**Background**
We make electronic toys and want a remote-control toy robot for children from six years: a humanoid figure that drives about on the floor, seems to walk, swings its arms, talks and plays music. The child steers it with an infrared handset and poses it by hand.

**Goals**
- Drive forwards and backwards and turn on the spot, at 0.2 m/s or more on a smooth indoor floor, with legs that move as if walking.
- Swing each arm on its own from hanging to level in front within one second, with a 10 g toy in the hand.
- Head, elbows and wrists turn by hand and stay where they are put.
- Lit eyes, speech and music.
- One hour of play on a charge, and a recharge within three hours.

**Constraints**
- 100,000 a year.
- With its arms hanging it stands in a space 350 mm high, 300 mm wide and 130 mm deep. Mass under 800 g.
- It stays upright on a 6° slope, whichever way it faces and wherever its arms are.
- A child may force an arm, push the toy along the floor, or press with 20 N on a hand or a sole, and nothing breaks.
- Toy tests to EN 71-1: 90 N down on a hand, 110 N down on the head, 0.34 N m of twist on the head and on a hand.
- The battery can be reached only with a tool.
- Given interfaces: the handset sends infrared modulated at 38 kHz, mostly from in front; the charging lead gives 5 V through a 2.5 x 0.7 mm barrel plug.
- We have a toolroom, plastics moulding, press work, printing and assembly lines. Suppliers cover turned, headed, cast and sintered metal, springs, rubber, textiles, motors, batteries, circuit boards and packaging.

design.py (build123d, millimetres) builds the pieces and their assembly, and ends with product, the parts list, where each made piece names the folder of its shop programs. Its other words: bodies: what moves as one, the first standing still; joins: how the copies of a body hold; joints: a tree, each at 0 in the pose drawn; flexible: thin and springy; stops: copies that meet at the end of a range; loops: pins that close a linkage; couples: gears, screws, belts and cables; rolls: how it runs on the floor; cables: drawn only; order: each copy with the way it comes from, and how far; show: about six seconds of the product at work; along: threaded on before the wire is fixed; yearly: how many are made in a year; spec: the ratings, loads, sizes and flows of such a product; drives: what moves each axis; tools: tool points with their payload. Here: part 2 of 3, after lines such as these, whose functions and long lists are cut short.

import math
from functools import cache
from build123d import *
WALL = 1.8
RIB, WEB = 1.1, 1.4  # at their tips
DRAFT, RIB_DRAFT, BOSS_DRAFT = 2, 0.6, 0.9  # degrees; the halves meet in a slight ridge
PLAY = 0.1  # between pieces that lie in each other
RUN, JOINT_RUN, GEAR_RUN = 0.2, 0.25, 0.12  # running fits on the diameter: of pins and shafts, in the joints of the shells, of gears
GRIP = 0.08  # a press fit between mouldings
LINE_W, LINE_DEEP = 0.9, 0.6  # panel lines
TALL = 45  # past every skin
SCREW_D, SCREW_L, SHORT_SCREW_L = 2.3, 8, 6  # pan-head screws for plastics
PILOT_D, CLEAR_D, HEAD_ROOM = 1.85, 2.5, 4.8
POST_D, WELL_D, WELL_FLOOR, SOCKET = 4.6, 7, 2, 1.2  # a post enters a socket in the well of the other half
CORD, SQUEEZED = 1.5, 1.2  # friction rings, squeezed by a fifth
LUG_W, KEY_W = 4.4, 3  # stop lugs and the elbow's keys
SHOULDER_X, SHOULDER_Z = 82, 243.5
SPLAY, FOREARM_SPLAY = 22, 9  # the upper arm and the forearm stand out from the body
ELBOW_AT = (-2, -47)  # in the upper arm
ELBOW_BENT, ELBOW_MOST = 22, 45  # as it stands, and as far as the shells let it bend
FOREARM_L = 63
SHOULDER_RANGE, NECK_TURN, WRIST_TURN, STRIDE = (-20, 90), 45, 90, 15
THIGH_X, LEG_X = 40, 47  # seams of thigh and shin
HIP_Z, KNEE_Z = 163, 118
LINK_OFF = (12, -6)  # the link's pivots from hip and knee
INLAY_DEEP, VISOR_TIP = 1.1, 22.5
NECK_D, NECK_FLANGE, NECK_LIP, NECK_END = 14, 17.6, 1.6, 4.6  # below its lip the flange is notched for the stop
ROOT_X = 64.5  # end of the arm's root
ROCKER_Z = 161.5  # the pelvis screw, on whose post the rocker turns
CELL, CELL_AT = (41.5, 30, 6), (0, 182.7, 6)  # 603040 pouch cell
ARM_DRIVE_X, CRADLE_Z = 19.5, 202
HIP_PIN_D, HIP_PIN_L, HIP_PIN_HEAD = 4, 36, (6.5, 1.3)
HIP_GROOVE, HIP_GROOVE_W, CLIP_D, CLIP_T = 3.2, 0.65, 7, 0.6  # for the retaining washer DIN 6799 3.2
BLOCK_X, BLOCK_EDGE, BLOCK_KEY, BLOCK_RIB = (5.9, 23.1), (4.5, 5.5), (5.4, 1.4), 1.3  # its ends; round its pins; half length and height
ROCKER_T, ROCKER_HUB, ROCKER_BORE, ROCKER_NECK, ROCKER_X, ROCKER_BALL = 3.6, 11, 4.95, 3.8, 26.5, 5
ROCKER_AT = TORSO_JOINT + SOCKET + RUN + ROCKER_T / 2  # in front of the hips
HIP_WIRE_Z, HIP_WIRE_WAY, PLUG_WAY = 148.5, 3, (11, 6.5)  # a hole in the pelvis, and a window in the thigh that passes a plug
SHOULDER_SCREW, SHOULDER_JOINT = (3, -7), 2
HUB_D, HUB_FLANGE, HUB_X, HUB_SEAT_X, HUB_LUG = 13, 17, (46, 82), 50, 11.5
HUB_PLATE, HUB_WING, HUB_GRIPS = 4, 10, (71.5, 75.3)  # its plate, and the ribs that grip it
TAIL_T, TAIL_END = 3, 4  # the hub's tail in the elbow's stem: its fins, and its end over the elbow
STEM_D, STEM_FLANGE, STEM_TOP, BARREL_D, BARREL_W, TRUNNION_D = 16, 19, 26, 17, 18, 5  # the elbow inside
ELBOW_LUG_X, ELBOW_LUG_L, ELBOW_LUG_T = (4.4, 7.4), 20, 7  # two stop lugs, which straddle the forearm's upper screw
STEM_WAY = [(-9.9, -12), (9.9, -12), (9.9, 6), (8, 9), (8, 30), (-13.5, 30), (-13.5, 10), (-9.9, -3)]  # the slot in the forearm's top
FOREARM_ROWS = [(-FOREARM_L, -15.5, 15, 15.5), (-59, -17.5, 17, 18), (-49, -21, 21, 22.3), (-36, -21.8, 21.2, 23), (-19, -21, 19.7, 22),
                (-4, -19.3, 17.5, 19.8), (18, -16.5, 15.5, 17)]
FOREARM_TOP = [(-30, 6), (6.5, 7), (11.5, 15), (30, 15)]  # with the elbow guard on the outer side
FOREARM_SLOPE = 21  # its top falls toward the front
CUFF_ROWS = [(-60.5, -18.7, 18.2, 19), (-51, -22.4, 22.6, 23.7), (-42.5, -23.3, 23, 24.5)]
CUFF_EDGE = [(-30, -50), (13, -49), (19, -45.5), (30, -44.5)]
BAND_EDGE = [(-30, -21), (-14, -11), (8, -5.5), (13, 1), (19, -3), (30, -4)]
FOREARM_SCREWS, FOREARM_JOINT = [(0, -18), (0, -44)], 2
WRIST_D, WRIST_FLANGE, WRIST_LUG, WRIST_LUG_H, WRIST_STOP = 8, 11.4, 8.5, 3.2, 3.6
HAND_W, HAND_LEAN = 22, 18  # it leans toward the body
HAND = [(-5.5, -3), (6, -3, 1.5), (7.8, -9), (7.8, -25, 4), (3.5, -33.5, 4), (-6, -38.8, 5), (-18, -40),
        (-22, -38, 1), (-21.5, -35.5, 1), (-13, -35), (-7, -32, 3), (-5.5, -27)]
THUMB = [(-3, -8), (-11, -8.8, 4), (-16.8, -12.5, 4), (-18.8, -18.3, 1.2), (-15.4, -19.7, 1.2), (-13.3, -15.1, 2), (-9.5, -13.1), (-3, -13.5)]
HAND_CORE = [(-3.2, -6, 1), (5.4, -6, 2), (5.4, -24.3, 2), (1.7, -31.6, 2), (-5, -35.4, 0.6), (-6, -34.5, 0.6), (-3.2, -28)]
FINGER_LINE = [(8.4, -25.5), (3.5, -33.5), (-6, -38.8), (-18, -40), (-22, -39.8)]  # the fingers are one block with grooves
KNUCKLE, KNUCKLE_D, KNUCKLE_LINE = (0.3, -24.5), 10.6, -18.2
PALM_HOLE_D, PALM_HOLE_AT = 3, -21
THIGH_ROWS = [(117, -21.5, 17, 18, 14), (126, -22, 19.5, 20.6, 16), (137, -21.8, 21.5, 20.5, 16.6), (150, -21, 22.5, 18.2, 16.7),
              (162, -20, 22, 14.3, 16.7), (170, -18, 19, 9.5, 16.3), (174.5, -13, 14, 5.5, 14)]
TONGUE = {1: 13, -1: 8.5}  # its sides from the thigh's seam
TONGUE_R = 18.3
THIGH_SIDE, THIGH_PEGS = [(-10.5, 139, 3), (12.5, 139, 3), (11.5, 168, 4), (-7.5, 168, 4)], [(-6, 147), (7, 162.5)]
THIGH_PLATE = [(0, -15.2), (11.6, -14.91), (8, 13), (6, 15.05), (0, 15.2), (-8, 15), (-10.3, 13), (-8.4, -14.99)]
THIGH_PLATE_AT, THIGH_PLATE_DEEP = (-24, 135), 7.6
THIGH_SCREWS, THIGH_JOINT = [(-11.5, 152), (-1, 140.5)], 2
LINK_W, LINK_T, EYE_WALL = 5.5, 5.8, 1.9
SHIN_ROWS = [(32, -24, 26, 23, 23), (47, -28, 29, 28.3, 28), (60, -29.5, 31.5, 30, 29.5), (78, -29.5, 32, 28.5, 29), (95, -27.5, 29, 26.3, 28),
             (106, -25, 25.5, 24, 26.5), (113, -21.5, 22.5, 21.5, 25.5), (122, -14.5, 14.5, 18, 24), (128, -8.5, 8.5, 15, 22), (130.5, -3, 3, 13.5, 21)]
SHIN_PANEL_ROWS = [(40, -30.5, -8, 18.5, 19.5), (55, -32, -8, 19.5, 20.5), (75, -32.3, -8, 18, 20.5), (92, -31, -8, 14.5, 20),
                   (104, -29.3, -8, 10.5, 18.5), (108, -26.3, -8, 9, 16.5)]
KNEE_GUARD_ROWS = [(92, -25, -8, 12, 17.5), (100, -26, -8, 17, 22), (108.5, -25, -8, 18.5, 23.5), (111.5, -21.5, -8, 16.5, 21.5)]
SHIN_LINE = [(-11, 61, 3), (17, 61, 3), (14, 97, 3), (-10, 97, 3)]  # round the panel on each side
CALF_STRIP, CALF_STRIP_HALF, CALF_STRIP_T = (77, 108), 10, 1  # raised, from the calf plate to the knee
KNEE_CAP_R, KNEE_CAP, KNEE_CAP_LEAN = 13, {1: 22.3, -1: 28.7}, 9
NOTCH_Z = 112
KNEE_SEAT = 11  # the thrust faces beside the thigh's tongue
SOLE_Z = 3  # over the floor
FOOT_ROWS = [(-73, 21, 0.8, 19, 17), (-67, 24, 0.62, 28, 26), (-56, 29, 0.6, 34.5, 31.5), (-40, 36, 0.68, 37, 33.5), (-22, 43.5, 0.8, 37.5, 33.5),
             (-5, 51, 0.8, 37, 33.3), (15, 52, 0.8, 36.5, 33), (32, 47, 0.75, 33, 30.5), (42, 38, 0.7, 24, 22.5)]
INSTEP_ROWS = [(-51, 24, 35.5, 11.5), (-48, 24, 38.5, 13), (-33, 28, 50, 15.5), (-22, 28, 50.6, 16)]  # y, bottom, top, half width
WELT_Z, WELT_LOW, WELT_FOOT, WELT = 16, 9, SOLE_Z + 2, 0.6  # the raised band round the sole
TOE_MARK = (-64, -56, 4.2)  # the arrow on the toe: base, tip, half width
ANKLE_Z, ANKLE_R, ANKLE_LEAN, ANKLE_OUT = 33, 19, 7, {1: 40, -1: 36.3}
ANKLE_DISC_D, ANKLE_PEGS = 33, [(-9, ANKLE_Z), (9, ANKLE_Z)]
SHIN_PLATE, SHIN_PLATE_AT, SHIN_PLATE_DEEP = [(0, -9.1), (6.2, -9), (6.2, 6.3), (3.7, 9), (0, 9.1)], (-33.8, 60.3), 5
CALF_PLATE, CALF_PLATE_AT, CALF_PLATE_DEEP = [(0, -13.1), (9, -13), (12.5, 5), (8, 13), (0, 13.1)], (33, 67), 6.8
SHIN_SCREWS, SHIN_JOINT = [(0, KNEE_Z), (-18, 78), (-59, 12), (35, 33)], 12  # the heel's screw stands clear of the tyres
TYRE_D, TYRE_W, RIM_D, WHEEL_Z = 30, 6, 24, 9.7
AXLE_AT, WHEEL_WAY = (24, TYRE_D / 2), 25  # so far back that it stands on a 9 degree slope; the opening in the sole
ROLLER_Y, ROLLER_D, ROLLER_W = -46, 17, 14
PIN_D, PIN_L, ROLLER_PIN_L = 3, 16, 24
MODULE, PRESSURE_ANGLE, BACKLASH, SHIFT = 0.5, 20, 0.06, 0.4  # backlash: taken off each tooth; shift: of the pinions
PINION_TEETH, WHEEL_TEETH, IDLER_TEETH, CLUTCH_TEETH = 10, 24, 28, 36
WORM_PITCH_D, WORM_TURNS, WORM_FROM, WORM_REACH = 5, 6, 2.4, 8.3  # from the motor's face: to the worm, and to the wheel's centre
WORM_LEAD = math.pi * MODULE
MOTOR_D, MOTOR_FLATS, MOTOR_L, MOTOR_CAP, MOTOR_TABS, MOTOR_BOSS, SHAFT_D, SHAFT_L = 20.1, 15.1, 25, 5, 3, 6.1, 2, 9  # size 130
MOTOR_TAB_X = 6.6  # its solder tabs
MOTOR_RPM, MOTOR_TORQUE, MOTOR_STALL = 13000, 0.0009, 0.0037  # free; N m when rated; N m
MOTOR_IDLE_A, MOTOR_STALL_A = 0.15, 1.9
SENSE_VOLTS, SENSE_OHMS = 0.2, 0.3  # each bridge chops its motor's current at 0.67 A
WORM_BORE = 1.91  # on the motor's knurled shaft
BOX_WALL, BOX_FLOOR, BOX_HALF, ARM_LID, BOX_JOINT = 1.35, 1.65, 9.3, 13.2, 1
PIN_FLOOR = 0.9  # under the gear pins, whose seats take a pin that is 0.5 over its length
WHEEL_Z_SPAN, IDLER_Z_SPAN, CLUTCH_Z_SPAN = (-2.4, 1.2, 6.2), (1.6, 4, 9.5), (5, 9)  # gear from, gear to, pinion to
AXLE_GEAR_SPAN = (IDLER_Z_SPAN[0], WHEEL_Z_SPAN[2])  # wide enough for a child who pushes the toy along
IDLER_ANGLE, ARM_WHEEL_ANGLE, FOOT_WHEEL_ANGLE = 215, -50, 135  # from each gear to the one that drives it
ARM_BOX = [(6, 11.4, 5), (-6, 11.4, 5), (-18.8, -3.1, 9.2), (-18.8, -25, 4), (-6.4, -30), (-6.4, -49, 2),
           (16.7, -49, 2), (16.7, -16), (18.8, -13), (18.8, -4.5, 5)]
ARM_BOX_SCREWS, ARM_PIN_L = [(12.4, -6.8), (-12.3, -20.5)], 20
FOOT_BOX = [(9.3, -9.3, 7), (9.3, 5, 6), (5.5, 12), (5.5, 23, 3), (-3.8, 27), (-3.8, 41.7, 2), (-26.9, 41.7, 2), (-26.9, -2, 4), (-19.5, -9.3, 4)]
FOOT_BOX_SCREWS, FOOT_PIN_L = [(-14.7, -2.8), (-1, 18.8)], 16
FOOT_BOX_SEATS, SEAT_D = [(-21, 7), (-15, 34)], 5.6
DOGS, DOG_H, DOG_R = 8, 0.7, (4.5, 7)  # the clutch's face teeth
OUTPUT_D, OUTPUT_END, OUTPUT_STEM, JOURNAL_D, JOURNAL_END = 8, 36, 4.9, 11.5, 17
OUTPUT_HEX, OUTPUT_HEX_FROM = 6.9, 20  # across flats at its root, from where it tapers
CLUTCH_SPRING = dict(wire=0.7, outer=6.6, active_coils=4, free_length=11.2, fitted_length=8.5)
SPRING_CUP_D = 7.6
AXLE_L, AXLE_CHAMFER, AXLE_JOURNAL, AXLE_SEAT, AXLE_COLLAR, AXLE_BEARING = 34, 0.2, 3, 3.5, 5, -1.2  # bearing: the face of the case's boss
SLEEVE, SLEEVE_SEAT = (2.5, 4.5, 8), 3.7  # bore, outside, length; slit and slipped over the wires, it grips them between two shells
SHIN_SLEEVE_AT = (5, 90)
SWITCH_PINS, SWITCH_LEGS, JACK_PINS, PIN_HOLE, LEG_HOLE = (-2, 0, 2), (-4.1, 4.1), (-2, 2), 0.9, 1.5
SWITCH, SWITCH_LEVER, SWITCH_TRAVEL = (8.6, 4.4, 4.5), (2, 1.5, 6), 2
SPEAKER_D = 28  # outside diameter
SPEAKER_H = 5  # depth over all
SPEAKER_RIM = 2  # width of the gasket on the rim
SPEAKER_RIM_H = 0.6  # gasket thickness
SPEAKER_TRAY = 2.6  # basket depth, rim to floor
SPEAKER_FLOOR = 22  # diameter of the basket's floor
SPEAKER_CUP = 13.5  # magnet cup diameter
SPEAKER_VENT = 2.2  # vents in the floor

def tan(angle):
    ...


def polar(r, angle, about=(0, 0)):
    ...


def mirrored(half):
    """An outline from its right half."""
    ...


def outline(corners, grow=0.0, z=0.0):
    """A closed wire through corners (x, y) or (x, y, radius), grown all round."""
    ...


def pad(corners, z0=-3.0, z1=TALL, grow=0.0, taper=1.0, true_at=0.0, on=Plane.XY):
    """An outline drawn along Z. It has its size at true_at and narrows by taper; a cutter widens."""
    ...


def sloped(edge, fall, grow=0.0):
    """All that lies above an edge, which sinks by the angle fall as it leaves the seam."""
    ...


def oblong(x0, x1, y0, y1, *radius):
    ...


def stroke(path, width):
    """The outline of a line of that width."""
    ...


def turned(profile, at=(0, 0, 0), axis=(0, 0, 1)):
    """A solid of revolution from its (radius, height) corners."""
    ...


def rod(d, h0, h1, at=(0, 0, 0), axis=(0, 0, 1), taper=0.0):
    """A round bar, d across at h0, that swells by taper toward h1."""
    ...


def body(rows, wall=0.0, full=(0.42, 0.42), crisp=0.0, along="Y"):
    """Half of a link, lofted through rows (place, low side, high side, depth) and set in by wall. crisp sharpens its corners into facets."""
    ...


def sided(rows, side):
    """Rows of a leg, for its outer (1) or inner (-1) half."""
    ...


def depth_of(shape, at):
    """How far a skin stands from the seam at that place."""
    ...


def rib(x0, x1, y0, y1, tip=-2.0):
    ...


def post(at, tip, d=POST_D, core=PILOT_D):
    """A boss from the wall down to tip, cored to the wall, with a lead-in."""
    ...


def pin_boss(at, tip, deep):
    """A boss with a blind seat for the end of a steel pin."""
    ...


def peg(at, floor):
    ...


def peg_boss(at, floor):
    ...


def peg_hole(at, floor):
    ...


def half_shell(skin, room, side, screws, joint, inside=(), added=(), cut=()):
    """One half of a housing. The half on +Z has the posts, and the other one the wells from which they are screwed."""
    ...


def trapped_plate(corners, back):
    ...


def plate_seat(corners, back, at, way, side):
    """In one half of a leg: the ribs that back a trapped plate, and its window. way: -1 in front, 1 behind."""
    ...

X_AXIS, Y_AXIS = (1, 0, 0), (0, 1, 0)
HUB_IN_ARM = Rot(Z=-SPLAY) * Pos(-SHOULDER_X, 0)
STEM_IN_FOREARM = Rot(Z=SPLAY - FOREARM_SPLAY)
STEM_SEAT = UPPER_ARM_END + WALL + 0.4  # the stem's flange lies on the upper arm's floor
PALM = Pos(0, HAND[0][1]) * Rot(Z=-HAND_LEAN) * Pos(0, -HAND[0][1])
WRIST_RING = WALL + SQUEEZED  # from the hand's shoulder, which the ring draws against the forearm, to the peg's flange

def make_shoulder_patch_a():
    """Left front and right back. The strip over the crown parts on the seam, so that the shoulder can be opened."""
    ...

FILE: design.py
def make_shoulder_patch_b():
    return mirror(make_shoulder_patch_a(), Plane.YZ)


def make_arm_hub():
    # It turns in the torso and is pressed on the gearbox's hexagon; its plate is trapped round the shoulder's screw
    r, flange, (start, end) = HUB_D / 2, HUB_FLANGE / 2, HUB_X
    inner, outer = HUB_SEAT_X + 0.3, ROOT_X - WALL - 0.4
    screw = (HUB_IN_ARM.inverse() * Pos(*SHOULDER_SCREW)).position
    root, tip = HUB_GRIPS[0] - 1.2, screw.X + 6.3
    plate = [(root, -HUB_WING, 1), (screw.X, screw.Y - 6.3, 2), (tip, screw.Y - 3, 2), (tip, 3, 3), (end - 4, HUB_WING, 3), (root, HUB_WING, 1)]
    with BuildPart() as hub:
        add(turned([(0, start), (r - 0.4, start), (r, start + 0.4), (r, inner), (flange, inner + 0.1), (flange, inner + 1.7), (r, inner + 1.8), (r, outer - 2),
                    (flange, outer - 1.9), (flange, outer - 0.1), (r, outer), (r, end - 0.3), (0, end)], axis=X_AXIS))
        add(pad(plate, -HUB_PLATE / 2, HUB_PLATE / 2, taper=0))
        add(pad(oblong(inner + 0.3, outer - 0.3, r - 1, HUB_LUG), -LUG_W / 2, LUG_W / 2, taper=0))  # stop lug
        add(HUB_IN_ARM.inverse() * Pos(*ELBOW_AT) * hub_tail())
        add(rod(WELL_D + 0.5, -HUB_D, HUB_D, (screw.X, screw.Y, 0)), mode=Mode.SUBTRACT)
        add(hub_socket(), mode=Mode.SUBTRACT)
    return hub.part


def hub_tail():
    """Two crossed fins that fill the elbow's stem: a push at the hand goes through them into the hub, and doesn't prise the shells apart."""
    tip, mouth = (stem_bore_r(h) - PLAY / 2 for h in (TAIL_END + 1, STEM_TOP))
    top = -ELBOW_AT[1]
    plug = turned([(0, TAIL_END), (tip - 0.8, TAIL_END), (tip, TAIL_END + 1), (mouth, STEM_TOP), (mouth, top), (0, top)], axis=Y_AXIS)
    return plug & (pad(oblong(-9, 9, 0, top - 8), -TAIL_T / 2, TAIL_T / 2, taper=0) + drafted_both_ways(oblong(-TAIL_T / 2, TAIL_T / 2, 0, top + 1), 9, 9, 0.5))


def hub_socket():
    start, end = HUB_X
    deep = OUTPUT_END + 0.5
    shaft = Plane((ARM_DRIVE_X, 0, 0), x_dir=(0, 0, 1), z_dir=X_AXIS)
    r = OUTPUT_HEX / 2
    core = turned([(0, start - 1), (r + 1.5, start - 1), (r - 0.5, start + 1), (r - 0.5, ARM_DRIVE_X + deep), (r - 0.8, end - 2.5), (0, end - 2.5)], axis=X_AXIS)
    return core + shaft * output_hexagon(deep, -GRIP / 2)


def make_elbow_connector():
    """A hollow stem, keyed in the upper arm, on a barrel with two trunnions and two stop lugs."""
    r, seat, end, pin = STEM_D / 2, STEM_SEAT - ELBOW_AT[1], BARREL_W / 2, TRUNNION_D / 2
    half = [(BARREL_D / 2, end - 1.5), (BARREL_D / 2 - 1.5, end - 0.1), (pin, end + 0.05), (pin, end + 4), (pin - 0.4, end + 4.4), (0, end + 4.5)]
    with BuildPart() as connector:
        add(STEM_IN_FOREARM.inverse() * turned([*half, *((radius, -h) for radius, h in half[::-1])], axis=X_AXIS))
        add(turned([(0, 0), (r - 1, 0), (r, 4), (r, seat), (STEM_FLANGE / 2, seat + 0.1), (STEM_FLANGE / 2, seat + 1.7), (r, seat + 1.8),
                    (r, STEM_TOP - 0.5), (r - 0.4, STEM_TOP), (0, STEM_TOP)], axis=Y_AXIS))
        add(pad(oblong(-r - 2, r + 2, seat - WALL, seat + 0.2), -KEY_W / 2, KEY_W / 2, taper=0))  # keys
        with Locations(STEM_IN_FOREARM.inverse()):
            for s in (1, -1):
                add(drafted_both_ways(oblong(*sorted(s * x for x in ELBOW_LUG_X), -ELBOW_LUG_L, -5), ELBOW_LUG_T / 2, ELBOW_LUG_T / 2, 0.3))
        add(stem_bore(), mode=Mode.SUBTRACT)
    return connector.part


def stem_bore_r(height):
    return STEM_D / 2 - 2 - (STEM_TOP - height) * tan(1.2)


def stem_bore(grow=0.0):
    return turned([(0, -5.5 - grow), (3 + grow, -5.5 - grow), *((stem_bore_r(h) + grow, h) for h in (-2, STEM_TOP + 1)), (0, STEM_TOP + 1)], axis=Y_AXIS)


@cache
def forearm_form(side, wall):
    with BuildPart() as form:
        add(body(FOREARM_ROWS, wall))
        if not wall:
            add(body(CUFF_ROWS) & pad([*CUFF_EDGE, (30, -70), (-30, -70)], true_at=10))
            add(body(FOREARM_ROWS, -1.3) & pad([*BAND_EDGE, (30, 30), (-30, 30)], true_at=10))
        add(sloped(FOREARM_TOP, FOREARM_SLOPE if side > 0 else DRAFT, wall), mode=Mode.SUBTRACT)
    return form.part


@cache
def forearm_half(side):
    seat, floor = BARREL_W / 2 + SQUEEZED, -FOREARM_L + WALL
    lean = ELBOW_MOST if side > 0 else 0
    across = Plane((0, 0, 0), x_dir=(0, 0, 1), z_dir=(-1, 0, 0))
    end = [polar(STEM_D / 2 + 0.3, -lean, polar(h, 90 - lean)) for h in (-2, 30)]
    slot = [(-3, end[0][1]), end[0], end[1], (-3, end[1][1])]
    inside = [rib(seat, seat + 1.8, -7, 20), rib(-seat - 2.9, -seat, -7, 20)]  # seats of the trunnions
    lug, reach = ELBOW_LUG_T / 2 + 0.03, ELBOW_LUG_L - 2
    for s in (1, -1):  # the elbow's lugs stop on these ribs: in front when the arm is straight, behind when it is bent
        if side > 0:
            inside.append(rib(*sorted((s * (POST_D / 2 - 0.4), s * (ELBOW_LUG_X[1] + 1))), -reach - WEB / 2, -reach + WEB / 2, lug))
        else:
            x = s * sum(ELBOW_LUG_X) / 2
            low, high = (polar(lug, ELBOW_MOST, polar(h, ELBOW_MOST - 90)) for h in (ELBOW_LUG_L + 1, reach - 4))
            inside.append(rib(x - WEB / 2, x + WEB / 2, low[1], high[1], high[0] + 0.5)
                          - across * Rot(Z=ELBOW_MOST) * pad(oblong(-lug, lug, -2 * reach, 0), -20, 20, taper=0))
    stop = -LUG_W / 2 - 0.05  # of the wrist
    inside.append(rib(stop - WRIST_STOP, stop, floor - 1, floor + SQUEEZED + WRIST_LUG_H, WRIST_FLANGE / 2 + 0.1))
    cut = [pad(slot, -20, 20, taper=0, on=across) & pad(STEM_WAY, taper=RIB_DRAFT, true_at=15),
           rod(TRUNNION_D + JOINT_RUN, -seat - 3.5, seat + 3.5, axis=X_AXIS), rod(WRIST_D + JOINT_RUN, -FOREARM_L - 1, floor + 1, axis=Y_AXIS)]
    return half_shell(forearm_form(side, 0), forearm_form(side, WALL), side, FOREARM_SCREWS, FOREARM_JOINT, inside, cut=cut)


def make_forearm_front_left():
    return forearm_half(1)


def make_forearm_back_left():
    return forearm_half(-1)


def make_forearm_front_right():
    return mirror(forearm_half(1), Plane.YZ)


def make_forearm_back_right():
    return mirror(forearm_half(-1), Plane.YZ)


def drafted_both_ways(corners, front, back, bevel):
    """A profile that is widest at the seam, with bevelled rims."""
    levels = [(-back, -bevel), (bevel - back, 0), (0, 0), (front - bevel, 0), (front, -bevel)]
    return Solid.make_loft([outline(corners, grow - abs(z) * tan(1), z) for z, grow in levels], ruled=True)


def palm_hole():
    return rod(PALM_HOLE_D, 7.5, TALL + 15, (0, PALM_HOLE_AT, 0), (-1, 0, 0), RIB_DRAFT)


@cache
def make_hand_left():
    r, half = WRIST_D / 2, HAND_W / 2
    with BuildPart() as hand:
        with Locations(PALM):
            add(drafted_both_ways(HAND, half, half, 0.7))
            add(drafted_both_ways(THUMB, 7, 1.5, 0.5))
            add(rod(KNUCKLE_D, half + 0.9, half - 1.5, (*KNUCKLE, 0), taper=3))
        add(turned([(0, -5.5), (5, -5.5), (5, -0.05), (r, 0), (r, WRIST_RING), (WRIST_FLANGE / 2, WRIST_RING + 0.05),
                    (WRIST_FLANGE / 2, WRIST_RING + WRIST_LUG_H + 0.1), (0, WRIST_RING + WRIST_LUG_H + 0.3)], axis=Y_AXIS))
        add(pad(oblong(r, WRIST_LUG, WRIST_RING + 0.15, WRIST_RING + WRIST_LUG_H), -LUG_W / 2, LUG_W / 2, taper=0))
        add(rod(WRIST_D - 4.4, -2, WRIST_RING + WRIST_LUG_H + 1, axis=Y_AXIS, taper=2), mode=Mode.SUBTRACT)
        with Locations(PALM):
            add(pad(HAND_CORE, -half - 1, half - 2.2), mode=Mode.SUBTRACT)  # cored from behind
            low, high, back = KNUCKLE_LINE - LINE_W / 2, KNUCKLE_LINE + LINE_W / 2, HAND[2][0]
            add([pad(oblong(-7, back + 1, low, high), half - LINE_DEEP, half + 1, taper=-3, true_at=half),  # the line over the knuckles
                 pad(oblong(back - LINE_DEEP, back + 1, low, high), -half - 1, half + 1, taper=0)], mode=Mode.SUBTRACT)
            for k in (-1, 0, 1):  # lines between the fingers
                add(pad(stroke(FINGER_LINE, 1.5), k * HAND_W / 4 - 0.5, k * HAND_W / 4 + 0.5, taper=0), mode=Mode.SUBTRACT)
        add(palm_hole(), mode=Mode.SUBTRACT)
    return hand.part


def make_hand_right():
    return mirror(make_hand_left(), Plane.YZ)


# ======== Leg

LINK_TOP, LINK_FOOT = (LINK_OFF[0], HIP_Z + LINK_OFF[1]), (LINK_OFF[0], KNEE_Z + LINK_OFF[1])
LINK_X = THIGH_X - PLAY - LINK_T  # the link's inner face


def seam_z(wall):
    return -1 if wall > 0 else 0


@cache
def thigh_body(side, wall):
    return body(sided(THIGH_ROWS, side), wall, (0.7, 0.76), 0.18)


@cache
def thigh_form(side, wall):
    """The thigh narrows to a tongue between the shin's cheeks, round in front about the knee."""
    cheek_way = [(-30, KNEE_Z - 3), (0, KNEE_Z + 19, 15), (30, KNEE_Z - 1), (30, 100), (-30, 100)]
    turn = TONGUE_R * tan(22.5)
    tongue = [(-TONGUE_R, 138), (-TONGUE_R, KNEE_Z - turn, TONGUE_R), (-11, KNEE_Z - turn - TONGUE_R + 11, 2),
              (8, KNEE_Z - 7, 6), (8, KNEE_Z + 7), (15, 131), (15, 138)]
    with BuildPart() as form:
        add(thigh_body(side, wall))
        add(pad(cheek_way, grow=wall, taper=-2, true_at=TONGUE[side]), mode=Mode.SUBTRACT)
        add(pad(tongue, seam_z(wall), TONGUE[side] - wall, -wall))
    return form.part


def thigh_pegs():
    return [(at, depth_of(thigh_body(1, INLAY_DEEP - 0.4), at)) for at in THIGH_PEGS]


def knee_bore(side):
    """The tongue turns on the well of the knee's screw, which is tapered."""
    return WELL_D + 0.1 + JOINT_RUN + 2 * (LEG_X + SHIN_JOINT + SOCKET - THIGH_X - side * TONGUE[side] + 2) * tan(BOSS_DRAFT)


@cache
def thigh_half(side):
    inside, cut = plate_seat(THIGH_PLATE, THIGH_PLATE_DEEP, THIGH_PLATE_AT, -1, side)
    inside.append(rod(knee_bore(side) + 3, TONGUE[side] - 3, TALL, (0, KNEE_Z, 0), taper=2))
    cut += [rod(knee_bore(side), 0, 20, (0, KNEE_Z, 0)),
            pad([(-5, 100), (25, 100), (25, 134), (5.75, 134), (5.75, 115), (2.5, 111.8), (-5, 111.8)], z1=LINK_T + 0.7)]  # way of link and wires
    if side > 0:
        inside += [post((0, HIP_Z), 1.8), *(peg_boss(*p) for p in thigh_pegs())]  # the first keeps the hip pin in
        cut += [pad(THIGH_SIDE, 5, grow=PLAY, taper=-2, true_at=12) - thigh_body(1, INLAY_DEEP - 0.4), *(peg_hole(*p) for p in thigh_pegs())]
    else:
        inside.append(rod(HIP_PIN_D + 2 * EYE_WALL, 0, TALL, (0, HIP_Z, 0), taper=BOSS_DRAFT))
        inside.append(rib(-WEB / 2, WEB / 2, HIP_WIRE_Z + PLUG_WAY[1] / 2 + 1, THIGH_ROWS[-1][0] + 2, 0.3))
        r = HIP_PIN_D / 2
        cut.append(turned([(0, -1), (r + 0.3, -1), (r + 0.3, 0), (r + RUN / 2, 0.3), (r + RUN / 2, 2.8), (r + 0.3, 20), (0, 20)], (0, HIP_Z, 0)))
        reach, angle = math.hypot(*LINK_OFF), math.degrees(math.atan2(LINK_OFF[1], LINK_OFF[0]))
        along = reach * math.sin(math.radians(STRIDE)) + r + 0.03  # the ends of this slot stop the stride
        cut.append(Pos(0, HIP_Z) * Rot(Z=angle) * pad(oblong(reach - r - 1.1, reach + r + 0.6, -along, along, 0.8), 5, taper=-RIB_DRAFT, true_at=13))
        wide, high = (size / 2 for size in PLUG_WAY)
        cut.append(pad(oblong(-wide - 0.5, wide - 0.5, HIP_WIRE_Z - high, HIP_WIRE_Z + high, 1), 5, taper=-1, true_at=15))
        ball, deep = ROCKER_BALL / 2 + RUN / 2, THIGH_X - ROCKER_X
        slot = oblong(-ROCKER_AT - ball - 0.9, -ROCKER_AT + ball + 0.3, ROCKER_Z - ball, ROCKER_Z + ball, 0.6)  # for the rocker's ball
        inside.append(pad(slot, deep - ball, grow=WALL, taper=-BOSS_DRAFT, true_at=deep))
        cut.append(pad(slot, deep - ball - 0.5, 20, taper=-5, true_at=deep))
    return half_shell(thigh_form(side, 0), thigh_form(side, WALL), side, THIGH_SCREWS, THIGH_JOINT, inside, cut=cut)


def make_thigh_outer_left():
    return thigh_half(1)


def make_thigh_inner_left():
    return thigh_half(-1)


def make_thigh_outer_right():
    return mirror(thigh_half(1), Plane.XY)


def make_thigh_inner_right():
    return mirror(thigh_half(-1), Plane.XY)


def make_thigh_plate_left():
    return trapped_plate(THIGH_PLATE, THIGH_PLATE_DEEP)


def make_thigh_plate_right():
    return mirror(make_thigh_plate_left(), Plane.YZ)


@cache
def make_thigh_side_left():
    with BuildPart() as plate:
        add(thigh_body(1, -0.7) & pad(THIGH_SIDE, 5, true_at=12))
        add(thigh_body(1, INLAY_DEEP - 0.4 - PLAY), mode=Mode.SUBTRACT)
        add([peg(*p) for p in thigh_pegs()])
    return plate.part


def make_thigh_side_right():
    return mirror(make_thigh_side_left(), Plane.XY)

def make_leg_link():
    """With the thigh it makes the parallelogram that keeps the torso upright."""
    length = HIP_Z - KNEE_Z
    eyes = [(0, PIN_D), (length, HIP_PIN_D)]
    with BuildPart() as link:
        add(pad(oblong(-LINK_W / 2, LINK_W / 2, 0, length), 0, LINK_T, taper=BOSS_DRAFT))
        add([rod(d + 2 * EYE_WALL - 0.2, LINK_T, 0, (0, y, 0), taper=BOSS_DRAFT) for y, d in eyes])
        with BuildSketch(Plane.XY.offset(LINK_T)):
            with Locations((0, length / 2)):
                SlotOverall(length - HIP_PIN_D - 2 * EYE_WALL - 1, LINK_W - 3, rotation=90)
        extrude(amount=WALL - LINK_T, taper=BOSS_DRAFT, mode=Mode.SUBTRACT)
        add([rod(d + RUN, 0, LINK_T, (0, y, 0), taper=RIB_DRAFT) for y, d in eyes], mode=Mode.SUBTRACT)
    return link.part


HIP_GROOVE_SPAN = (BLOCK_X[0] - THIGH_X - PLAY, BLOCK_X[0] - HIP_GROOVE_W - THIGH_X - PLAY)


def hip_pin_profile(grooved=True):
    r, (head, high) = HIP_PIN_D / 2, HIP_PIN_HEAD
    top, bottom = HIP_GROOVE_SPAN
    groove = [(r, top), (HIP_GROOVE / 2, top), (HIP_GROOVE / 2, bottom), (r, bottom)] if grooved else []
    return [(0, high), (head / 2 - 0.3, high), (head / 2, high - 0.3), (head / 2, 0), (r, 0), *groove,
            (r, 0.3 - HIP_PIN_L), (r - 0.3, -HIP_PIN_L), (0, -HIP_PIN_L)]


def make_hip_pin():
    # Hardened to class 10.9. Its head lies in the thigh, and a steel washer in its groove bears on the hip block
    return revolved(*hip_pin_profile())


def leaning(at, depth, lean):
    return Plane((*at, depth), x_dir=X_AXIS, z_dir=(0, tan(lean), 1))


def ankle_face(side):
    return leaning((0, ANKLE_Z), ANKLE_OUT[side], ANKLE_LEAN)


def ankle_pegs():
    return [(at, ANKLE_OUT[1] - INLAY_DEEP + 0.4) for at in ANKLE_PEGS]


@cache
def foot(side, wall):
    rows = [(y, SOLE_Z, top, d, 1 - 2 * (2 + d * tan(DRAFT)) / (top - SOLE_Z), 1 - 2 / d, -0.25, flat) for y, top, flat, d in sided(FOOT_ROWS, side)]
    return body(rows, wall, crisp=0.22, along="X")


def ankle_boss(side, wall):
    r, face = ANKLE_R - wall, ankle_face(side)
    return turned([(0, -24), (r + 7, -24), (r + 1.5, -wall - 1.5), (r, -wall), (0, -wall)], face.origin, face.z_dir)


def knee_cap(side, wall):
    r, face = KNEE_CAP_R - wall, leaning((0, KNEE_Z), KNEE_CAP[side] - wall, KNEE_CAP_LEAN)
    dome = turned([(0, -50), (r + 12, -50), (r + 12, -14), (r - 2, -1.7), (4, 0), (0, 0)], face.origin, face.z_dir)
    return rod(2 * r + 1, seam_z(wall), TALL, (0, KNEE_Z, 0), taper=-1.2) & dome


@cache
def shin_body(side, wall):
    return body(sided(SHIN_ROWS, side), wall, (0.52, 0.56))


@cache
def shin_form(side, wall):
    with BuildPart() as form:
        add([shin_body(side, wall), body(sided(SHIN_PANEL_ROWS, side), wall, (0.5, 0.8), 0.25)])
        add(body(sided(KNEE_GUARD_ROWS, side), wall, (0.45, 0.84), 0.15))
        add([foot(side, wall), body(INSTEP_ROWS, wall, (0.7, 0.82), 0.3, "X")])
        add([ankle_boss(side, wall), knee_cap(side, wall)])
        if not wall:
            welt = pad(oblong(-90, 60, WELT_FOOT, WELT_Z), taper=RIB_DRAFT)
            if side > 0:
                welt -= pad(oblong(-99, 69, WELT_LOW, 2 * WELT_Z), 5.5, TALL + 1, taper=-RIB_DRAFT)
            add([foot(side, -WELT) & welt, shin_body(side, -CALF_STRIP_T) & pad(oblong(15, 45, *CALF_STRIP), z1=CALF_STRIP_HALF)])
            base, tip, half = TOE_MARK
            add(foot(side, -WELT) & pad(mirrored([(0, -0.2), (half, 0), (0, tip - base)]), 20, 35, taper=0,
                                        on=Plane((base, 0, 0), x_dir=(0, 0, 1), z_dir=Y_AXIS)))
    return form.part


@cache
def shin_half(side):
    inside, cut = plate_seat(mirrored(SHIN_PLATE), SHIN_PLATE_DEEP, SHIN_PLATE_AT, -1, side)
    ribs, window = plate_seat(mirrored(CALF_PLATE), CALF_PLATE_DEEP, CALF_PLATE_AT, 1, side)
    link_face = side * (LINK_X + LINK_T / 2 + side * (LINK_T / 2 + 0.3) - LEG_X)
    inside += [*ribs, *(post((AXLE_AT[0] + x, AXLE_AT[1] + y), BOX_HALF + 0.05, SEAT_D, 2.8) for x, y in FOOT_BOX_SEATS)]
    inside.append(pin_boss((ROLLER_Y, ROLLER_D / 2), ROLLER_W / 2 + 0.3, (ROLLER_PIN_L - ROLLER_W) / 2))
    inside.append(rib(ROLLER_Y - RIB / 2, ROLLER_Y + RIB / 2, 0, ROLLER_D / 2 - 2.2, ROLLER_W / 2 + 0.6))  # it ties that boss to the sole
    x, y = SHIN_SLEEVE_AT
    inside.append(rib(-40, 40, y, y + RIB, 19) + rib(x - 5, x + 5, y, y + RIB))
    cut.append(rod(SLEEVE_SEAT, y - 1, y + 2, (x, 0, 0), Y_AXIS))
    link_boss = pin_boss(LINK_FOOT, link_face, (PIN_L - LINK_T) / 2)
    inside += [link_boss, rib(LINK_FOOT[0] - WEB / 2, LINK_FOOT[0] + WEB / 2, LINK_FOOT[1] - 14, LINK_FOOT[1] - 2.2, max(link_face, 0) + 0.8)]
    added = [link_boss.split(Plane.XY.offset(0.5), Keep.BOTTOM)] if link_face < 0 else []
    tongue = side * (THIGH_X - LEG_X) + TONGUE[side]
    cheek, r = tongue + 0.4, KNEE_SEAT / 2
    inside.append(turned([(r - 1.4, tongue + RUN / 2), (r, tongue + RUN / 2), (r + 0.6, TALL), (r - 2, TALL)], (0, KNEE_Z, 0)) if side > 0
                  else Solid.make_cone(r, r + 0.4, 20, Plane((0, KNEE_Z, tongue + RUN / 2))))  # the tongue bears on it
    notch = pad(oblong(-30, 30, NOTCH_Z, 140), z1=cheek) + rod(2 * TONGUE_R + 0.4, cheek, -3, (0, KNEE_Z, 0), taper=1)
    cut += [*window, pad(oblong(AXLE_AT[0] - WHEEL_WAY / 2, AXLE_AT[0] + WHEEL_WAY / 2, -5, SOLE_Z + 3), z1=WHEEL_Z + TYRE_W + 2.2),
            pad(oblong(ROLLER_Y - ROLLER_D / 2 - 0.6, ROLLER_Y + ROLLER_D / 2 + 0.6, -5, SOLE_Z + 3), z1=ROLLER_W / 2 + 0.3)]
    line = pad(SHIN_LINE, 15, grow=LINE_W / 2, taper=-1, true_at=28) - pad(SHIN_LINE, 14, TALL + 1, -LINE_W / 2, true_at=28)
    cut.append(line - shin_body(side, LINE_DEEP))
    face = ankle_face(side)
    cut.append(rod(ANKLE_DISC_D + 2 * PLAY, 0.4 - INLAY_DEEP, 2, face.origin, face.z_dir, ANKLE_LEAN + 3))
    if side > 0:
        inside += [peg_boss(*p) for p in ankle_pegs()]
        cut += [peg_hole(*p) for p in ankle_pegs()]
    else:
        cut[-1] -= face * Rot(Z=45) * pad(oblong(-20, 20, -1.2, 1.2), -2, -0.1, taper=ANKLE_LEAN + 3)
    return half_shell(shin_form(side, 0), shin_form(side, WALL) + notch, side, SHIN_SCREWS, SHIN_JOINT, inside, added, cut)


def make_shin_outer_left():
    return shin_half(1)


def make_shin_inner_left():
    return shin_half(-1)


def make_shin_outer_right():
    return mirror(shin_half(1), Plane.XY)


def make_shin_inner_right():
    return mirror(shin_half(-1), Plane.XY)


def make_shin_plate():
    return trapped_plate(mirrored(SHIN_PLATE), SHIN_PLATE_DEEP)


def make_calf_plate():
    return trapped_plate(mirrored(CALF_PLATE), CALF_PLATE_DEEP)


def make_ankle_disc():
    face, r, back = ankle_face(1), ANKLE_DISC_D / 2, 0.4 - INLAY_DEEP + 0.02
    with BuildPart() as disc:
        add(turned([(0, back), (r, back), (r - 0.3, 0.6), (r - 1.2, 1), (0, 1)], face.origin, face.z_dir))
        add(face * Rot(Z=45) * pad(oblong(-20, 20, -0.6, 0.6), 0.55, 2, taper=-ANKLE_LEAN - 3), mode=Mode.SUBTRACT)
        add([peg(*p) for p in ankle_pegs()])
    return disc.part


def revolved(*corners):
    with BuildPart() as piece:
        with BuildSketch(Plane.XZ):
            with BuildLine():
                Polyline(*corners, close=True)
            make_face()
        revolve(axis=Axis.Z)
    return piece.part


def make_wheel():
    # Pressed on the axle's knurled end, up to its shoulder; its flange keeps the tyre on
    r, bore, w = RIM_D / 2, SHAFT_D / 2 - 0.015, TYRE_W + 1.2
    return revolved((bore + 0.3, 0), (2.3, 0), (2.4, w - 1.5), (r - 1.4, w - 1.5), (r - 1.3, 0), (r - 0.4, 0), (r - 0.03, 0.5),
                    (r + 0.03, TYRE_W + 0.1), (r + 1.2, TYRE_W + 0.1), (r + 1.2, w), (bore, w), (bore, 0.3))


def make_tyre():
    # Stretched over the rim
    r, rim, w = TYRE_D / 2, RIM_D / 2 - 0.3, TYRE_W / 2
    return revolved((rim + 0.05, -w), (r - 0.6, -w), (r - 0.05, 0.6 - w), (r, 0), (r - 0.05, w - 0.6), (r - 0.6, w), (rim + 0.05, w), (rim, 0))


def make_toe_roller():
    r, bore, w = ROLLER_D / 2, PIN_D / 2 + RUN / 2, ROLLER_W / 2
    half = [(bore, 0), (bore + 0.1, w), (bore + 1.3, w), (bore + 1.45, 0.8), (r - 1.6, 0.8), (r - 1.45, w - 0.2), (r - 0.4, w - 0.2), (r - 0.08, w - 1), (r, 0)]
    return revolved(*half, *((radius, -h) for radius, h in half[-2:0:-1]))


def axle_profile():
    """It steps down from the gear to the ends, so that no knurl has to pass through a bore that it could score."""
    r, journal, end = SHAFT_D / 2, AXLE_JOURNAL / 2, AXLE_L / 2
    outer = [(journal, WHEEL_Z), (r, WHEEL_Z), (r, end - AXLE_CHAMFER), (r - AXLE_CHAMFER, end), (0, end)]
    low, seat, high = AXLE_BEARING + RUN, AXLE_GEAR_SPAN[0], FLOOR - 0.5
    middle = [(journal, low), (AXLE_COLLAR / 2, low), (AXLE_COLLAR / 2, seat), (AXLE_SEAT / 2, seat), (AXLE_SEAT / 2, high - 0.3), (journal, high)]
    return [*((radius, -z) for radius, z in outer[::-1]), *middle, *outer]


def make_axle():
    # Knurled where the gear and the wheels are pressed on; the knurls are not drawn
    return revolved(*axle_profile())


# ======== Drives


def centres(teeth):
    return MODULE * ((teeth + PINION_TEETH) / 2 + SHIFT)


WORM_OFF = (WORM_PITCH_D + MODULE * WHEEL_TEETH) / 2
IDLER_AT = polar(centres(CLUTCH_TEETH), IDLER_ANGLE)
ARM_WHEEL_AT = polar(centres(IDLER_TEETH), ARM_WHEEL_ANGLE, IDLER_AT)
FOOT_WHEEL_AT = polar(centres(IDLER_TEETH), FOOT_WHEEL_ANGLE)
FOOT_RATIO = WHEEL_TEETH * IDLER_TEETH / PINION_TEETH
ARM_RATIO = FOOT_RATIO * CLUTCH_TEETH / PINION_TEETH
MOTOR_PEAK = MOTOR_STALL * (SENSE_VOLTS / SENSE_OHMS - MOTOR_IDLE_A) / (MOTOR_STALL_A - MOTOR_IDLE_A)
FLOOR = BOX_HALF - BOX_FLOOR
SPRING_SEAT = CLUTCH_Z_SPAN[0] - CLUTCH_SPRING["fitted_length"]


def motor_place(wheel_at, way):
    """The motor's face, with its shaft pointing up (1) or down (-1) beside the worm wheel."""
    return Pos(wheel_at[0] + way * WORM_OFF, wheel_at[1] - way * WORM_REACH) * Rot(X=-90 * way)


def toothed(teeth, shift, z0, z1):
    """An involute spur gear with a tooth on +X."""
    # Each flank is one arc through three points of its involute, and runs on parallel below the base circle
    pitch, angle = MODULE * teeth / 2, math.radians(PRESSURE_ANGLE)
    base, root, tip = pitch * math.cos(angle), pitch + MODULE * (shift - 1.25), pitch + MODULE * (1 + shift / 2)

    def half_tooth(r):
        at = math.acos(min(base / r, 1))
        return math.degrees((math.pi / 2 + 2 * shift * math.tan(angle) - BACKLASH / MODULE) / teeth + math.tan(angle) - angle - math.tan(at) + at)

    start, edges = max(base, root), []
    foot_angle = math.degrees(math.asin(start / root * math.sin(math.radians(half_tooth(start)))))
    for k in range(teeth):
        turn = 360 * k / teeth
        rising, falling = ([polar(root, turn + s * foot_angle), *(polar(r, turn + s * half_tooth(r)) for r in (start, (start + tip) / 2, tip))]
                           for s in (-1, 1))
        for flank in (rising, falling):
            edges += [Edge.make_three_point_arc(*flank[1:])] + ([Edge.make_line(*flank[:2])] if start > root else [])
        edges += [Edge.make_line(rising[3], falling[3]), Edge.make_line(falling[0], polar(root, turn + 360 / teeth - foot_angle))]
    return Solid.extrude(Pos(0, 0, z0) * Face(Wire(edges)), (0, 0, z1 - z0))


def cluster(teeth, span):
    """A gear with a pinion on it, which runs on a 2 mm pin."""
    with BuildPart() as gear:
        add([toothed(teeth, 0, *span[:2]), toothed(PINION_TEETH, SHIFT, *span[1:])])
        add(rod(SHAFT_D + GEAR_RUN, span[0] - 1, span[2] + 1), mode=Mode.SUBTRACT)
    return gear.part


def make_worm_wheel():
    return cluster(WHEEL_TEETH, WHEEL_Z_SPAN)


def make_idler_gear():
    return cluster(IDLER_TEETH, IDLER_Z_SPAN)


def make_axle_gear():
    with BuildPart() as gear:
        low, high = AXLE_GEAR_SPAN
        r, hub, web = AXLE_SEAT / 2 - 0.03, AXLE_SEAT / 2 + 1.3, low + WALL
        add([toothed(IDLER_TEETH, 0, low, high), rod(2 * hub, FLOOR - RUN, high, taper=1)])
        add([turned([(0, low), (r + 0.3, low), (r, low + 0.3), (r, FLOOR), (0, FLOOR)]),
             turned([(hub + 0.15, web), (4.9, web), (5, high + 0.5), (hub + 0.05, high + 0.5)])], mode=Mode.SUBTRACT)
    return gear.part


def make_worm():
    """One start, right-handed, pressed on the motor's shaft. Its section is swept round with the lead."""
    root, tip = WORM_PITCH_D / 2 - 1.25 * MODULE, WORM_PITCH_D / 2 + MODULE
    crest = 180 / WORM_LEAD * (WORM_LEAD / 2 - 1.5 * BACKLASH - 2 * MODULE * tan(PRESSURE_ANGLE))
    flank = 360 / WORM_LEAD * (tip - root) * tan(PRESSURE_ANGLE)
    edges = [Edge.make_three_point_arc(*(polar(tip, a) for a in (-crest, 0, crest))),
             Edge.make_three_point_arc(*(polar(root, a) for a in (crest + flank, 180, -crest - flank)))]
    edges += [Edge.make_spline([polar(tip - (tip - root) * k / 6, s * (crest + flank * k / 6)) for k in range(7)]) for s in (1, -1)]
    turn = Solid.extrude_linear_with_rotation(Face(Wire(edges)), (0, 0, 0), (0, 0, WORM_LEAD), 360)
    with BuildPart() as worm:
        with Locations(*((0, 0, k * WORM_LEAD) for k in range(WORM_TURNS))):
            add(turn)
        add(worm_bore(), mode=Mode.SUBTRACT)
    return worm.part


def worm_bore(grow=0.0):
    r = WORM_BORE / 2 + grow
    return turned([(0, -1), (r + 0.2, -1), (r + 0.2, 0), (r, 0.3), (r, SHAFT_L - WORM_FROM + 0.4), (0, SHAFT_L - WORM_FROM + 0.4)])


def dogs(z, way, turn):
    """The clutch's ring of face teeth. They bear on their flanks, at 60 degrees, with their tips clear, and so have no play."""
    inner, outer = DOG_R

    def section(r):
        foot, tip = (r * tan(90 / DOGS) + (DOG_H / 2 - h) / tan(60) for h in (0, DOG_H - PLAY))
        half = [(foot, -0.3), (foot, 0), (tip, DOG_H - PLAY)]
        return Wire.make_polygon([(r, y, z + way * h) for y, h in mirrored(half)])

    dog = Solid.make_loft([section(inner), section(outer - 0.3)], ruled=True)
    return [Rot(Z=turn + 360 * k / DOGS) * dog for k in range(DOGS)]


def make_clutch_gear():
    """Free on the output shaft; the spring presses its face teeth into those of the shaft."""
    low, high = CLUTCH_Z_SPAN
    with BuildPart() as gear:
        add(toothed(CLUTCH_TEETH, 0, low, high))
        add(dogs(high, 1, 0))
        add(rod(OUTPUT_STEM + GEAR_RUN, low - 1, high + 1), mode=Mode.SUBTRACT)
    return gear.part


def output_hexagon(end, grow=0.0):
    """The shaft's tapered end, which wedges in the arm's hub."""
    corners = [polar(OUTPUT_HEX / math.sqrt(3), 60 * k) for k in range(6)]
    return pad(corners, OUTPUT_HEX_FROM, end, grow, RIB_DRAFT, OUTPUT_HEX_FROM)


def make_output_shaft():
    face, back, r = CLUTCH_Z_SPAN[1] + DOG_H, ARM_LID - BOX_FLOOR - 0.2, OUTPUT_D / 2
    with BuildPart() as shaft:
        add(revolved((0, SPRING_SEAT), (OUTPUT_STEM / 2 - 0.12, SPRING_SEAT), (OUTPUT_STEM / 2, face),
                     (DOG_R[1], face), (DOG_R[1], back), (r + 0.2, back), (r + 0.1, OUTPUT_HEX_FROM), (0, OUTPUT_HEX_FROM)))
        add([output_hexagon(OUTPUT_END), *dogs(face, -1, 180 / DOGS)])
        chamfer(shaft.edges().group_by(Axis.Z)[-1], 0.3)
        add(turned([(0, SPRING_SEAT), (PILOT_D / 2 + 0.2, SPRING_SEAT), (PILOT_D / 2, SPRING_SEAT + 0.3), (PILOT_D / 2 - 0.14, back),
                    (1.7, back), (2, OUTPUT_END), (0, OUTPUT_END)]), mode=Mode.SUBTRACT)
    return shaft.part


def make_spring_cup():
    """Screwed on the output shaft's inner end: it seats the clutch spring and runs in the case."""
    r = SPRING_CUP_D / 2
    return revolved((CLEAR_D / 2, SPRING_SEAT), (r, SPRING_SEAT), (r - 0.08, -BOX_HALF + 0.3), (r - 0.3, -BOX_HALF), (HEAD_ROOM / 2 + 0.1, -BOX_HALF),
                    (HEAD_ROOM / 2, SPRING_SEAT - WELL_FLOOR), (CLEAR_D / 2, SPRING_SEAT - WELL_FLOOR))


def make_clutch_spring():
    # A coil spring that presses with 8 N, drawn as a tube
    with BuildPart() as spring:
        with BuildSketch():
            Circle(CLUTCH_SPRING["outer"] / 2)
            Circle(CLUTCH_SPRING["outer"] / 2 - CLUTCH_SPRING["wire"], mode=Mode.SUBTRACT)
        extrude(amount=CLUTCH_SPRING["fitted_length"])
    return spring.part


def gearbox_half(side, corners, screws, wheel_at, way, gears, deep=BOX_HALF, inside=(), added=(), cut=()):
    """Lid (1) or case (-1). gears: place and span of each gear that runs on a pin."""
    motor = motor_place(wheel_at, way).position
    face, back = motor.Y + way * 0.05, motor.Y - way * MOTOR_L
    skin, room = pad(corners, 0, deep), pad(corners, -1, deep - BOX_FLOOR, -BOX_WALL)
    if deep > BOX_HALF:
        step = oblong(-30, 30, face - way * 5.5, back - way * 9)
        skin, room = skin - pad(step, BOX_HALF, taper=-1), room - pad(step, FLOOR, grow=BOX_WALL, taper=-1)
    inside = [*inside, rib(motor.X - 11, motor.X + 11, *sorted((face + way * 0.1, face + way * (0.1 + RIB))))]  # the motor's front seat
    if deep > BOX_HALF:
        inside.append(rib(motor.X - RIB / 2, motor.X + RIB / 2, face - way * 6, face + way * 0.5, FLOOR))
    cut = [*cut, rod(MOTOR_BOSS + PLAY, 0, 3 * way, (motor.X, motor.Y, 0), Y_AXIS), rod(MOTOR_BOSS + 0.3, way, -3 * way, (motor.X, back, 0), Y_AXIS)]
    cut += [pad(oblong(motor.X + s * MOTOR_TAB_X - 1.3, motor.X + s * MOTOR_TAB_X + 1.3, *sorted((back + way, back - way * 4))), z1=1.6, taper=5)
            for s in (1, -1)]
    for at, span in gears:
        tip = (span[2] if side > 0 else -span[0]) + 0.15
        inside.append(rod(4.2, tip, TALL, (*at, 0), taper=BOSS_DRAFT))
        if tip < 0:
            added = [*added, rod(4.15, tip, 0.5, (*at, 0), taper=BOSS_DRAFT)]
        cut.append(turned([(0, tip - 0.1), (SHAFT_D / 2 + 0.35, tip - 0.1), (SHAFT_D / 2 + 0.03, tip + 0.3),
                           (SHAFT_D / 2 + 0.03, deep - PIN_FLOOR), (0, deep - PIN_FLOOR)], (*at, 0)))
    return half_shell(skin, room, side, screws, BOX_JOINT, inside, added, cut)


ARM_GEARS = [(ARM_WHEEL_AT, WHEEL_Z_SPAN), (IDLER_AT, IDLER_Z_SPAN)]


def make_arm_gearbox_lid():
    return gearbox_half(1, ARM_BOX, ARM_BOX_SCREWS, ARM_WHEEL_AT, 1, ARM_GEARS, ARM_LID,
                        added=[rod(JOURNAL_D - 0.1, JOURNAL_END, ARM_LID - 0.5, taper=RIB_DRAFT)],
                        cut=[rod(OUTPUT_D + 0.45, JOURNAL_END + 1, ARM_LID - 2, taper=RIB_DRAFT)])


def make_arm_gearbox_case():
    return gearbox_half(-1, ARM_BOX, ARM_BOX_SCREWS, ARM_WHEEL_AT, 1, ARM_GEARS, inside=[rod(SPRING_CUP_D + 2.6, BOX_HALF - 2.8, TALL, taper=2)],
                        cut=[rod(SPRING_CUP_D + RUN, 0, BOX_HALF + 1)])


def foot_gearbox_half(side):
    seats = [turned([(SEAT_D / 2 + 0.07, BOX_HALF - 0.5), (SEAT_D / 2 + 1.4, BOX_HALF - 0.5), (SEAT_D / 2 + 1.3, BOX_HALF + 2.5),
                     (SEAT_D / 2 + 0.3, BOX_HALF + 2.5)], (*at, 0)) for at in FOOT_BOX_SEATS]
    inside = [] if side > 0 else [rod(AXLE_JOURNAL + 2.6, -AXLE_BEARING, TALL, taper=BOSS_DRAFT)]
    return gearbox_half(side, FOOT_BOX, FOOT_BOX_SCREWS, FOOT_WHEEL_AT, -1, [(FOOT_WHEEL_AT, WHEEL_Z_SPAN)], inside=inside,
                        added=seats, cut=[rod(AXLE_JOURNAL + RUN, 0, BOX_HALF + 1)])


def make_foot_gearbox_lid():
    return foot_gearbox_half(1)


def make_foot_gearbox_case():
    return foot_gearbox_half(-1)


# ======== Bought parts

STANDING = (Align.CENTER, Align.CENTER, Align.MIN)
HANGING = (Align.CENTER, Align.CENTER, Align.MAX)


def tapping_screw(length):
    r = SCREW_D / 2
    with BuildPart() as screw:
        add(revolved((0, 1.9), (1.45, 1.9), (2.2, 1.1), (2.2, 0), (r, 0), (r, 1.84 - length), (0.25, -length), (0, -length)))
        with BuildSketch(Plane.XY.offset(1.9)):
            Rectangle(2.4, 0.6)
            Rectangle(0.6, 2.4)
        extrude(amount=-1.1, mode=Mode.SUBTRACT)
    return screw.part


def make_screw():
    return tapping_screw(SCREW_L)


def make_board_screw():
    return tapping_screw(SHORT_SCREW_L)


def dowel_pin(d, length):
    with BuildPart() as pin:
        Cylinder(d / 2, length, align=STANDING)
        chamfer(pin.edges().filter_by(GeomType.CIRCLE), d / 10)
    return pin.part


def make_arm_gear_pin():
    return dowel_pin(SHAFT_D, ARM_PIN_L)


def make_foot_gear_pin():
    return dowel_pin(SHAFT_D, FOOT_PIN_L)


def make_link_pin():
    return dowel_pin(PIN_D, PIN_L)


def make_roller_pin():
    return dowel_pin(PIN_D, ROLLER_PIN_L)


def o_ring(bore):
    # Drawn round, as sold, though it sits squeezed
    with BuildPart() as ring:
        Torus((bore + CORD) / 2, CORD / 2)
    return ring.part


def make_neck_ring():
    return o_ring(NECK_D)


def make_elbow_ring():
    return o_ring(TRUNNION_D)


def make_wrist_ring():
    return o_ring(WRIST_D)


def make_hip_clip():
    with BuildPart() as clip:
        with BuildSketch():
            Circle(CLIP_D / 2)
            Circle(HIP_GROOVE / 2, mode=Mode.SUBTRACT)
            Polygon((0.9, -1.3), (4, -1.45), (4, 1.45), (0.9, 1.3), align=None, mode=Mode.SUBTRACT)
        extrude(amount=CLIP_T)
    return clip.part


def make_wire_sleeve():
    bore, outside, length = SLEEVE
    with BuildPart() as sleeve:
        Cylinder(outside / 2, length)
        Hole(bore / 2)
    return sleeve.part


def make_motor():
    with BuildPart() as motor:
        for top, length, less in ((0, MOTOR_L - MOTOR_CAP, 0), (MOTOR_CAP - MOTOR_L, MOTOR_CAP, 1)):  # can and end cap
            with BuildSketch(Plane.XY.offset(top)):
                Circle((MOTOR_D - less) / 2)
                Rectangle(MOTOR_D + 1, MOTOR_FLATS - less, mode=Mode.INTERSECT)
            extrude(amount=-length)
        fillet(motor.faces().sort_by(Axis.Z)[-1].edges(), 0.9)
        Cylinder(MOTOR_BOSS / 2, 1.6, align=STANDING)
        Cylinder(SHAFT_D / 2 + 0.02, 5.2, mode=Mode.SUBTRACT)
        with Locations((0, 0, -MOTOR_L)):
            Cylinder(MOTOR_BOSS / 2, MOTOR_TABS / 2, align=HANGING)
            with Locations((-MOTOR_TAB_X, 0), (MOTOR_TAB_X, 0)):
                Box(0.4, 2, MOTOR_TABS, align=HANGING)
    return motor.part


def make_motor_shaft():
    with BuildPart() as shaft:
        with Locations((0, 0, -2.5)):
            Cylinder(SHAFT_D / 2, SHAFT_L + 2.5, align=STANDING)
        chamfer(shaft.edges().group_by(Axis.Z)[-1], 0.2)
    return shaft.part


def make_capacitor():
    """Soldered across a motor's terminals."""
    with BuildPart() as capacitor:
        with Locations((0, 0, 0.5 - MOTOR_L - MOTOR_TABS)):
            Cylinder(0.25, 2 * MOTOR_TAB_X - 0.4, rotation=(0, 90, 0))
            Cylinder(2, 1.5)
    return capacitor.part


def make_cell():
    length, width, thick = CELL
    with BuildPart() as cell:
        with Locations((-2.25, 0, 0)):
            Box(length - 4.5, width, thick, align=STANDING)
        fillet(cell.edges().filter_by(Axis.X), 0.3 * thick)
        with Locations((length / 2 - 2.25, 0, thick / 2)):
            Box(4.5, width - 1.5, 3.6)  # protection board under tape
    return cell.part


def make_speaker_basket():
    a, b, g = SPEAKER_D / 2 - SPEAKER_RIM - 0.8, SPEAKER_FLOOR / 2, -SPEAKER_RIM_H
    with BuildPart() as basket:
        with BuildSketch(Plane.XZ):  # 0.5 mm sheet, pressed to a tray with a flat rim
            with BuildLine():
                Polyline((0, -SPEAKER_TRAY), (b, -SPEAKER_TRAY), (a, g), (SPEAKER_D / 2, g), (SPEAKER_D / 2, g - 0.5), (a + 0.5, g - 0.5), (b + 0.4, -SPEAKER_TRAY - 0.5), (0, -SPEAKER_TRAY - 0.5), close=True)
            make_face()
        revolve(axis=Axis.Z)
        with PolarLocations((SPEAKER_CUP + SPEAKER_FLOOR) / 4, 6):
            Cylinder(SPEAKER_VENT / 2, 100, mode=Mode.SUBTRACT)
        with Locations((0, 0, -SPEAKER_H)):
            Cylinder(SPEAKER_CUP / 2, SPEAKER_H - SPEAKER_TRAY, align=(Align.CENTER, Align.CENTER, Align.MIN))  # the magnet in its cup
        fillet(basket.edges().group_by(Axis.Z)[0], 0.5)
    return basket.part


def make_speaker_cone():
    a, g, c = SPEAKER_D / 2 - SPEAKER_RIM, -SPEAKER_RIM_H, SPEAKER_CUP * 0.36
    roll, low = 0.07 * SPEAKER_D, -SPEAKER_TRAY + 0.6
    with BuildPart() as cone:
        with BuildSketch(Plane.XZ):  # rim, roll, cone and dome: one curve drawn twice, 0.25 mm apart
            with BuildLine():
                for up in (0, 0.25):
                    Line((a - 0.02, g + up), (a - 0.8, g + up))
                    ThreePointArc((a - 0.8, g + up), (a - 0.8 - roll / 2, g + up + 0.1 * roll), (a - 0.8 - roll, g + up))
                    Line((a - 0.8 - roll, g + up), (c, low + up))
                    ThreePointArc((c, low + up), (c / 2, low + up + 0.19 * c), (0, low + up + 0.25 * c))
                Line((a - 0.02, g), (a - 0.02, g + 0.25))
                Line((0, low + 0.25 * c), (0, low + 0.25 * c + 0.25))
            make_face()
        revolve(axis=Axis.Z)
    return cone.part


def make_speaker_gasket():
    with BuildPart() as gasket:
        Cylinder(SPEAKER_D / 2, SPEAKER_RIM_H, align=(Align.CENTER, Align.CENTER, Align.MAX))
        Cylinder(SPEAKER_D / 2 - SPEAKER_RIM, SPEAKER_RIM_H, align=(Align.CENTER, Align.CENTER, Align.MAX), mode=Mode.SUBTRACT)
    return gasket.part


def make_speaker_terminals():
    wide = (SPEAKER_FLOOR - SPEAKER_CUP) / 2 - 0.6
    with BuildPart() as terminals:
        with Locations((0, -(SPEAKER_FLOOR + SPEAKER_CUP) / 4, -SPEAKER_TRAY - 0.5)):
            Box(SPEAKER_CUP * 0.38, wide, 0.6, align=(Align.CENTER, Align.CENTER, Align.MAX))
        with Locations((-SPEAKER_CUP * 0.1, -(SPEAKER_FLOOR + SPEAKER_CUP) / 4, -SPEAKER_TRAY - 1.1), (SPEAKER_CUP * 0.1, -(SPEAKER_FLOOR + SPEAKER_CUP) / 4, -SPEAKER_TRAY - 1.1)):
            Cylinder(min(wide, SPEAKER_CUP * 0.2) * 0.4, 0.2, align=(Align.CENTER, Align.CENTER, Align.MAX))  # solder
    return terminals.part


def make_switch():
    length, width, high = SWITCH
    with BuildPart() as switch:
        Box(length, width, high, align=STANDING)
        with Locations((0, 0, high)):
            Box(SWITCH_LEVER[0] + SWITCH_TRAVEL + 0.2, SWITCH_LEVER[1] + 0.2, 2, mode=Mode.SUBTRACT)
        with Locations(*((x, 0) for x in SWITCH_PINS)):
            Box(0.6, 0.4, 3, align=HANGING)
        with Locations(*((x, 0) for x in SWITCH_LEGS)):
            Box(0.3, 1.1, 3, align=HANGING)
    return switch.part


def make_switch_lever():
    with BuildPart() as lever:
        with Locations((-SWITCH_TRAVEL / 2, 0, SWITCH[2] - 0.95)):
            Box(*SWITCH_LEVER[:2], SWITCH_LEVER[2] + 0.95, align=STANDING)
    return lever.part

def make_charging_socket():
    """For the 2.5 x 0.7 barrel plug of the USB charging lead."""
    with BuildPart() as socket:
        Box(5.6, 5.6, 6, align=STANDING)
        Cylinder(2.1, 8, align=STANDING)
        with Locations((0, 0, 1)):
            Cylinder(1.3, 8, align=STANDING, mode=Mode.SUBTRACT)
        Cylinder(0.35, 7, align=STANDING)
        with Locations(*((x, 0) for x in JACK_PINS)):
            Box(0.6, 0.4, 3, align=HANGING)
    return socket.part


# ======== Places

SIDES = {"left": 1, "right": -1}
FRONT = Location(Plane.XZ)
SIDEWAYS = Location(Plane.YZ)
UPPER_ARMS = [FRONT * Pos(s * SHOULDER_X, SHOULDER_Z) * Rot(Z=s * SPLAY) for s in (1, -1)]
CONNECTORS = [upper * Pos(s * ELBOW_AT[0], ELBOW_AT[1]) * Rot(Y=90 - 90 * s) for s, upper in zip((1, -1), UPPER_ARMS)]
ELBOWS = [upper * Pos(s * ELBOW_AT[0], ELBOW_AT[1]) * Rot(Z=s * (FOREARM_SPLAY - SPLAY)) for s, upper in zip((1, -1), UPPER_ARMS)]
FOREARMS = [elbow * Rot(X=-ELBOW_BENT) for elbow in ELBOWS]
